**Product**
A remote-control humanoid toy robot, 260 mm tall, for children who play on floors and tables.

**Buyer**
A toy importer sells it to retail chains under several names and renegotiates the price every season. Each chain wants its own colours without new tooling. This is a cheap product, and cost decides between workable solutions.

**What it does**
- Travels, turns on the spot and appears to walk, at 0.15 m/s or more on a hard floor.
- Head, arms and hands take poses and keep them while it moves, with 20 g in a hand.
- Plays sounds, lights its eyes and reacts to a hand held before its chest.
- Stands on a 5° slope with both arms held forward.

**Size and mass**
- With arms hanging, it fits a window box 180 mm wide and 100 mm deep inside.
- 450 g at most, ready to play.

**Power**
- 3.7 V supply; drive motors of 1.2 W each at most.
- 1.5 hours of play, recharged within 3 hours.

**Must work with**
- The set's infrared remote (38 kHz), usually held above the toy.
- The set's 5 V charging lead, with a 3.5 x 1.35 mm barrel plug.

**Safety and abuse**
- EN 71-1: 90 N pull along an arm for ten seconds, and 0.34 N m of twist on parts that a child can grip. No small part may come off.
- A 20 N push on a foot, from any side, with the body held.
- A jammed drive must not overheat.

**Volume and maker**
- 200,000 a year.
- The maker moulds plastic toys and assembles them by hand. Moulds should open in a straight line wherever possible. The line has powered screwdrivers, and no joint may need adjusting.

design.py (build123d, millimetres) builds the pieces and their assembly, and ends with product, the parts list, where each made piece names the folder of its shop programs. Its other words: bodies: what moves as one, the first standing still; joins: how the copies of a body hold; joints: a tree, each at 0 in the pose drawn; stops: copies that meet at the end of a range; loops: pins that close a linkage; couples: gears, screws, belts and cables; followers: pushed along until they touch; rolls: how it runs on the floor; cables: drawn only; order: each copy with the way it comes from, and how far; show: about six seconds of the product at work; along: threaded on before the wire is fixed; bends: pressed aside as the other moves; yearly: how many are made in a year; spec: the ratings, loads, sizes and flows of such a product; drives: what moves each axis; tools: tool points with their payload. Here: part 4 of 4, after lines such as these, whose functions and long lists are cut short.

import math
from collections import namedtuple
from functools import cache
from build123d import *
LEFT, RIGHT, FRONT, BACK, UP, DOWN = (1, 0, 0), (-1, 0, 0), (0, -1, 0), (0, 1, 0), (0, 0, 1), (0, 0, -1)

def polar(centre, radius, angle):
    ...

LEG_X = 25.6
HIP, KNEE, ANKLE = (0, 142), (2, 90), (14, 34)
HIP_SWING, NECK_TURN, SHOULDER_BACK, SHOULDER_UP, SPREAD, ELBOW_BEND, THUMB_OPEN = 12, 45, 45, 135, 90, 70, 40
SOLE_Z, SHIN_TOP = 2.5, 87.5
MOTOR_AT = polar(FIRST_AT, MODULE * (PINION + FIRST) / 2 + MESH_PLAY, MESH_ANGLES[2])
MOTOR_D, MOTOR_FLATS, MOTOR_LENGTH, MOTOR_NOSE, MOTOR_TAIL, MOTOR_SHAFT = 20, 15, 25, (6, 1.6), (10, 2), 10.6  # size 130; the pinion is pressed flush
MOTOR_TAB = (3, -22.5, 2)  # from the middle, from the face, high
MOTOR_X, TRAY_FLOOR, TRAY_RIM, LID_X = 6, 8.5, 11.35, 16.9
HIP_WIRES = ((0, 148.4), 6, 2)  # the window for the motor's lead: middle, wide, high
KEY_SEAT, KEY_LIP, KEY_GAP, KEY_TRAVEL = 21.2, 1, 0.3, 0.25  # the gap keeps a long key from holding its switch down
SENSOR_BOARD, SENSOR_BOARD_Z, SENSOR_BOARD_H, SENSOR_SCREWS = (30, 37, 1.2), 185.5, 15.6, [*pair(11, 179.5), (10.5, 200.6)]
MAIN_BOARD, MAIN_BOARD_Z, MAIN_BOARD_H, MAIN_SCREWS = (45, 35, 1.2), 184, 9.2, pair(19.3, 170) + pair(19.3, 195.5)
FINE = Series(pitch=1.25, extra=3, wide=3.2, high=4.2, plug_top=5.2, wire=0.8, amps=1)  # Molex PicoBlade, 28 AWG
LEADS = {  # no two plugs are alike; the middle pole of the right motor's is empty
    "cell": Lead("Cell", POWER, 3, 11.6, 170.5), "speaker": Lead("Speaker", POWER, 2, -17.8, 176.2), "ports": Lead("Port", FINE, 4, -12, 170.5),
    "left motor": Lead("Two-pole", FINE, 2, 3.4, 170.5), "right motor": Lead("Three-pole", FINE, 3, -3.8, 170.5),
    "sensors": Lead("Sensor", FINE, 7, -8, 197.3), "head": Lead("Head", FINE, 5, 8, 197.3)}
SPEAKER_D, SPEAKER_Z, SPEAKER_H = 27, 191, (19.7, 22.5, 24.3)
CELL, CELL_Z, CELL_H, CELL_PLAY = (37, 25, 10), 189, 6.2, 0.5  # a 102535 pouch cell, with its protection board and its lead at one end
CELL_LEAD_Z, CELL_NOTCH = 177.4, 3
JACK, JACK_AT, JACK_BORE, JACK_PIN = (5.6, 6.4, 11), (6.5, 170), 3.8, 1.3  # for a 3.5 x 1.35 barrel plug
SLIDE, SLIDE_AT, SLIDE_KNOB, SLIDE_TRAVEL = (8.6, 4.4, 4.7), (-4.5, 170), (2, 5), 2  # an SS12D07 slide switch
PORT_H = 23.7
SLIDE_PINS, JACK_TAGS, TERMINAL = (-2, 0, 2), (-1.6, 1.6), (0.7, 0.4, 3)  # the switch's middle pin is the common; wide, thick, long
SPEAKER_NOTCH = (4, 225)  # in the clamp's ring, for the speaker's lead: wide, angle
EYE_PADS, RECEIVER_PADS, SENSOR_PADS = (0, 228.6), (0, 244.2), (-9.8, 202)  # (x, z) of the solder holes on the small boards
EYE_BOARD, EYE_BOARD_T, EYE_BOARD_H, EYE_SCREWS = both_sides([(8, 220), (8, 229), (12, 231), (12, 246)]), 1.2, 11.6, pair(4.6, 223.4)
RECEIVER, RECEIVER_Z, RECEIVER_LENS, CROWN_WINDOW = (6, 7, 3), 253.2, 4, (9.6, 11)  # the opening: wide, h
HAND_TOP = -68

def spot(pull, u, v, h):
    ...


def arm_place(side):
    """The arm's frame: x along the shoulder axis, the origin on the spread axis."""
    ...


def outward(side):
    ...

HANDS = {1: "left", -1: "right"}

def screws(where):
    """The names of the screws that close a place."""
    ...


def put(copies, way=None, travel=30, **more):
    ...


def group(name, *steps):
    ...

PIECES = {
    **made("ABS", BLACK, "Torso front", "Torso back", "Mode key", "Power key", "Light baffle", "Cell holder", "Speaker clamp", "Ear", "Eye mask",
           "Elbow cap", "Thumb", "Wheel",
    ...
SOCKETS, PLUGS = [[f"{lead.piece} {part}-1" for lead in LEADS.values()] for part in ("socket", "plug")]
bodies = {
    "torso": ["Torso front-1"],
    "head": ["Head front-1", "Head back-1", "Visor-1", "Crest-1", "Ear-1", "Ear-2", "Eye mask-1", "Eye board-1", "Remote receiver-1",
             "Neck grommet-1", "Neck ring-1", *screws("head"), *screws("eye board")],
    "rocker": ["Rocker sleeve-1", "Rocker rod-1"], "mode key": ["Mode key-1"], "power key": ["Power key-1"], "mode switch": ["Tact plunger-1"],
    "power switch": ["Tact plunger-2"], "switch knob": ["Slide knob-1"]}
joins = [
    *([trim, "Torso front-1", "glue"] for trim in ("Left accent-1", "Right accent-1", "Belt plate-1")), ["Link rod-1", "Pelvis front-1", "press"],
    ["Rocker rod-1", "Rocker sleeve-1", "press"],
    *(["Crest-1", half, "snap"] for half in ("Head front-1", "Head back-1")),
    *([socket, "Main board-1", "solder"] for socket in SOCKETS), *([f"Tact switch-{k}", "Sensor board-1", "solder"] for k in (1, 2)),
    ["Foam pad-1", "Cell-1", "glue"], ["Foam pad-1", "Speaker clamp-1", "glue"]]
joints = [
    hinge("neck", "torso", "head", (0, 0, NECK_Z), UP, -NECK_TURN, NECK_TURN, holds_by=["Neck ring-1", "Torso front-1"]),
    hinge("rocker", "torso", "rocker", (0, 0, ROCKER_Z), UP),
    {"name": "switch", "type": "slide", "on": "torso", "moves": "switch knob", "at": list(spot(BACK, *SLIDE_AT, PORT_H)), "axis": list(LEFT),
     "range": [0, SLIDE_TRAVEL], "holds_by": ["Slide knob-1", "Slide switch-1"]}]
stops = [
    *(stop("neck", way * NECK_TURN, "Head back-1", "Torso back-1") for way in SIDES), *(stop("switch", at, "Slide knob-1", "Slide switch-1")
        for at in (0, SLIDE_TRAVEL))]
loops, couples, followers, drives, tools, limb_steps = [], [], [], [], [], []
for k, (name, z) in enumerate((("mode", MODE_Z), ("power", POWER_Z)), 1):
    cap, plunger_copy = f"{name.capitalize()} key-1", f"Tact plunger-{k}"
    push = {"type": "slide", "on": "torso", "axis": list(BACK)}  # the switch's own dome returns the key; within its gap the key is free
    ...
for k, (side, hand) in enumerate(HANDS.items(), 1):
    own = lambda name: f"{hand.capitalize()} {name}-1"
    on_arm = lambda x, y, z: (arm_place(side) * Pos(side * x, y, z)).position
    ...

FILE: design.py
order = [
    *limb_steps,
    group("rocker", put("Rocker sleeve-1"), put("Rocker rod-1", LEFT)),
    # Each leg slides on the three rods from the side. With its hip at a stop, the link's eye stands in view at the end of its slot
    group("legs", put("Pelvis front-1"), put("Link rod-1", LEFT, 60), put("@rocker", BACK), put("Hip axle-1", BACK),
          put("@left leg", LEFT), put("@right leg", RIGHT), put("Pelvis back-1", BACK),
          put(screws("pelvis"), BACK), put("Left thigh plate-1", LEFT, 10), put("Right thigh plate-1", RIGHT, 10)),
    group("head", put("Head front-1"), put("Visor-1", BACK), put("Eye mask-1", BACK), put("Eye board-1", BACK), put(screws("eye board"), BACK),
          put(["Remote receiver-1", "Ear-1", "Ear-2", "Neck grommet-1"], BACK, 15),
          put("Head back-1", BACK), put(screws("head"), BACK), put("Crest-1", UP, 20), put("Neck ring-1", DOWN, 6)),
    group("sensor board", put("Sensor board-1"), *(put([f"Tact switch-{k}", f"Tact plunger-{k}"], FRONT, 10) for k in (1, 2))),
    group("main board", put("Main board-1"), put(SOCKETS, BACK, 10)),
    group("cell", put("Speaker clamp-1"), put("Foam pad-1", FRONT, 5), put("Cell-1", FRONT, 10)),
    # Speaker, socket and switch come with their leads soldered on; every wire way in clamp and holder is open
    group("back", put("Torso back-1"), put(["Speaker-1", "Charging socket-1"], FRONT), put(["Slide switch-1", "Slide knob-1"], FRONT),
          put("@cell", FRONT), put("Cell holder-1", FRONT), put(screws("cell holder"), FRONT)),
    put("Torso front-1"), put(["Left accent-1", "Right accent-1", "Belt plate-1"], FRONT, 12),
    put(["Mode key-1", "Power key-1", "Emitter window-1", "Emitter window-2", "Receiver window-1"], BACK),
    put("Light baffle-1", BACK), put("@sensor board", BACK), put(screws("sensor board"), BACK), put("@main board", BACK),
    put(screws("main board"), BACK),
    put("@head", BACK, 40), put("@left arm", BACK), put("@right arm", BACK), put(["Detent strip-1", "Detent strip-2"], BACK), put("@legs", BACK, 50),
    # The back's three leads are 75 long or more: they are plugged in, the cell's last, while the back is still held 40 off the front
    *(put(plug, BACK, 15) for plug in reversed(PLUGS)),
    put("@back", BACK, 40), put(screws("torso"), BACK)]

COLOURS = ("#c0281e", "#1a1a1a", "#e0b61a", "#2b62c4", "#2e8b46", "#e8e8e8", "#d9741c")


def lead(name, route, empty=()):
    """One wire from each pole of a plug on the main board; route gives the rest of its way for the pole's offset."""
    _, series, poles, x, z = LEADS[name]
    offsets = [(k - (poles - 1) / 2) * series.pitch for k in range(poles) if k not in empty]
    return [{"d": series.wire, "finish": f"{colour} plastic",
             "through": [["torso", [x + a, MAIN_BOARD[2] - MAIN_BOARD_H + series.plug_top, z], BACK], *route(a)]} for a, colour in zip(offsets, COLOURS)]


def motor_route(side):
    """Down the collar, over the hip axle into the thigh, behind axle and screw posts, and through the knee."""
    hand, x, z = HANDS[side], side * LEG_X, HIP_WIRES[0][1]

    def route(a):
        a = math.copysign(0.5, a)
        return [["torso", [LEADS[f"{hand} motor"].x + a, 0.6, 167], DOWN], ["torso", [side * 9.9, a - 0.5, 156.5], DOWN],
                ["torso", [side * 9.9, a - 0.5, 152], DOWN], ["torso", [side * 13.5, a, z], outward(side)],
                [f"{hand} thigh", [x - side * 5.5, a, z], outward(side)], [f"{hand} thigh", [x - side * 1.5 + a, 4.5, z - 2.5], [0, 1, -1]],
                [f"{hand} thigh", [x - side * 2 + a, 9.2, 134], DOWN], [f"{hand} thigh", [x - side * 2 + a, 9.4, 124], DOWN],
                [f"{hand} thigh", [x - side * 2 + a, 6.6, 110], [0, -0.2, -1]],
                [f"{hand} thigh", [x, KNEE[0] + a, KNEE[1] + 1], DOWN], [f"{hand} thigh", [x, KNEE[0] + a, KNEE[1] - 6], DOWN],
                [f"{hand} shin", [x - 2, a - 3, 70], DOWN], [f"{hand} shin", [x + 3, 2.5 * a + 4, 52], DOWN],
                [f"{hand} shin", [x - 11, MOTOR_AT[0] + 4 * a, 35], [-0.5, 0, -1]],
                [f"{hand} shin", [x + MOTOR_X + MOTOR_TAB[1] + 0.7, MOTOR_AT[0] + math.copysign(MOTOR_TAB[0], a), MOTOR_AT[1] + MOTOR_FLATS / 2], DOWN]]
    return route


def service_loop(start, end, top, y, a):
    """Up from a plug at x = start and down again at x = end, between the main board and the cell holder; a is the wire's place in its lead."""
    way, radius = math.copysign(1, end - start), abs(end - start) / 2
    return [["torso", [start + a, y, top - radius], UP], ["torso", [(start + end) / 2, y, top - way * a], [way, 0, 0]],
            ["torso", [end - a, y, top - radius], DOWN]]


def cell_route(a):
    x, b, side = LEADS["cell"].x, a * 0.6, CELL[0] / 2 + 4.4
    return [["torso", [x + a, 3.8, 175], UP], *service_loop(x - 4.5, x + 7.5, 203, 2.6, b), ["torso", [side + b - 1, -1, 186], DOWN],
            ["torso", [side + b, -0.5, 181.5], DOWN], ["torso", [side + b, 4, CELL_LEAD_Z], BACK],
            ["torso", [CELL[0] / 2, CELL_H + CELL[2] / 2 + b, CELL_LEAD_Z], RIGHT]]


def port_route(a):
    """From the plug's outer end: the socket's two tags, then the switch's common and the pin that its knob stands over."""
    ends = [*((JACK_AT[0] + x, JACK) for x in reversed(JACK_TAGS)), *((SLIDE_AT[0] + x, SLIDE) for x in reversed(SLIDE_PINS[:2]))]
    (x, part), start = ends[round(a / FINE.pitch + 1.5)], LEADS["ports"].x
    return [["torso", [start + a, 1, 175], UP], *service_loop(start, 1, 200, 3.4, a), ["torso", [x, 1.4 - part[2] / 4, SLIDE_AT[1] + 3.5], DOWN],
            ["torso", [x, 2.2, SLIDE_AT[1]], BACK], ["torso", [x, PORT_H - part[2] - TERMINAL[2], SLIDE_AT[1]], BACK]]


def speaker_route(a):
    x, b, angle = LEADS["speaker"].x, a / 2, SPEAKER_NOTCH[1]
    inward = [*polar((0, 0), -1, angle)]
    tab = lambda radius, y: spot(BACK, *polar(polar((0, SPEAKER_Z), radius, angle), b, angle + 90), y)
    return [["torso", [x + a, 3.2, 179.8], UP], *service_loop(x + 1.5, x - 5, 197, 1.6, b), ["torso", [-23.4 - b, -1, 180], DOWN],
            ["torso", [-23.4 - b, 2.5, 176.6], BACK], ["torso", [-23.4 - b, 17, 176.6], BACK], ["torso", [-19, 20.7, 176.6 + b], LEFT],
            *(["torso", list(tab(radius, y)), [inward[0], 0, inward[1]]] for radius, y in ((14.5, 20.7), (9.5, 21.5)))]


def head_route(a):
    """Bundled round through the grommet."""
    x, y = polar((0, 0), FINE.wire, 90 - 72 * a / FINE.pitch)
    return [["torso", [5.5 + a, 1.6, 201.5], [-0.9, 0, 1]], ["head", [x, y, 208], UP], ["head", [x, y, 218.4], UP], ["head", [a, 0, 224], UP],
            ["head", [EYE_PADS[0] + a, EYE_BOARD_T - EYE_BOARD_H, EYE_PADS[1]], FRONT]]


# Rails: the cell gives 3.7 V through a 2 A plug and a 1.5 A resettable fuse to two transistors, whose gates the slide switch works, and so to
#   motor driver and amplifier: 0.5 A in play, 1.55 A at the very most. A regulator gives 3.3 V, 0.1 A, to controller, memory, sensors and eyes;
#   the charging socket brings 5 V, 0.45 A, to the charger.
# Left and right motor: one bridge of an HR8833 and one two-wire lead with a 1 A plug each, through collar, pelvis, thigh and knee. A motor draws
#   0.17 A running and 0.23 A with its tyres slipping. The driver holds it to 0.6 A starting or stalled: 1.1 W, and 62 C on the can for good.
# Speaker: a bridged amplifier, two wires; no direct current, 0.23 A and 0.44 W at most. Switch and charging socket: four wires.
# Sensor board (two emitters, receiver, two keys): seven wires. Eye board (16 lamps, 10 mA an eye): five wires through the neck,
#   and three on to the remote's receiver. No brakes or encoders; the slide switch cuts the drives.
cables = [
    *lead("left motor", motor_route(1)), *lead("right motor", motor_route(-1), empty=[1]),
    *lead("cell", cell_route), *lead("ports", port_route), *lead("speaker", speaker_route),
    *lead("sensors", lambda a: [["torso", [LEADS["sensors"].x + a, 0, 201], UP], ["torso", [LEADS["sensors"].x + a, -4, 204.4], FRONT],
                                ["torso", [SENSOR_PADS[0] + a, SENSOR_BOARD[2] - SENSOR_BOARD_H, SENSOR_PADS[1]], FRONT]]),
    *lead("head", head_route),
    *({"d": FINE.wire, "finish": f"{colour} plastic",
       "through": [["head", [a, 0, RECEIVER_Z], DOWN], ["head", [RECEIVER_PADS[0] + a, EYE_BOARD_T - EYE_BOARD_H, RECEIVER_PADS[1]], FRONT]]}
      for a, colour in zip((-1.1, 0, 1.1), COLOURS))]

product = {
    "name": "Smart Bot remote-control humanoid toy robot", "yearly": 200000,
    "pieces": PIECES, "bodies": bodies, "joins": joins, "joints": joints, "stops": stops, "loops": loops, "couples": couples, "followers": followers,
    "drives": drives, "tools": tools,
    "bends": [[f"Detent strip-{k}", f"Detent wheel-{k}"] for k in (1, 2)],
    "rolls": {"along": FRONT, "wheels": [["left wheels", "Tyre-1", "Tyre-2"], ["right wheels", "Tyre-3", "Tyre-4"], ["left roller", "Roller-1"],
                                         ["right roller", "Roller-2"]]},
    "cables": cables, "order": order,
    "show": [
        {"move": {"neck": 30, "left shoulder": 110, "left elbow": 65, "left wrist": 70, "left thumb": THUMB_OPEN,
                  "right spread": 70, "right wrist": -70, "right thumb": THUMB_OPEN}, "seconds": 1},
        {"move": {"neck": 0, "left shoulder": 20, "left elbow": 45, "left spread": 20, "left wrist": 0,
                  "right shoulder": 100, "right elbow": 45, "right spread": 0, "right wrist": 0}, "seconds": 1},
        {"move": {"power key": KEY_GAP + KEY_TRAVEL}, "seconds": 0.2}, {"light": True, "move": {"power key": 0}, "seconds": 0.2},
        *({"move": {"roll": roll, "left hip": hip}, "seconds": 0.6}
          for roll, hip in ((20, HIP_SWING), (60, -HIP_SWING), (100, HIP_SWING), (140, -HIP_SWING), (160, 0))),
        {"move": {"roll": 0}, "seconds": 1}],
    "spec": {"size": [None, 88, 260], "grams": 390, "volts": 3.7, "watts": 1.2, "run_hours": 1.5,
             # EN 71-1: a pull of 90 N along an arm for ten seconds (23 MPa at the cap's root), and 0.34 N m on the shoulder's stop
             "loads": [{"on": "Left hand-1", "newtons": 90, "way": arm_place(1).z_axis.direction * -1,
                        "at": (arm_place(1) * Pos(0, 0, HAND_TOP)).position},
                       {"on": "Left hand-1", "newtons": 4, "way": BACK, "at": tools[0]["at"]},
                       # A child's push on a foot, backward and outward
                       *({"on": "Left shin outer-1", "newtons": 20, "way": way, "at": (LEG_X, 0, SOLE_Z)} for way in (BACK, LEFT))]}}
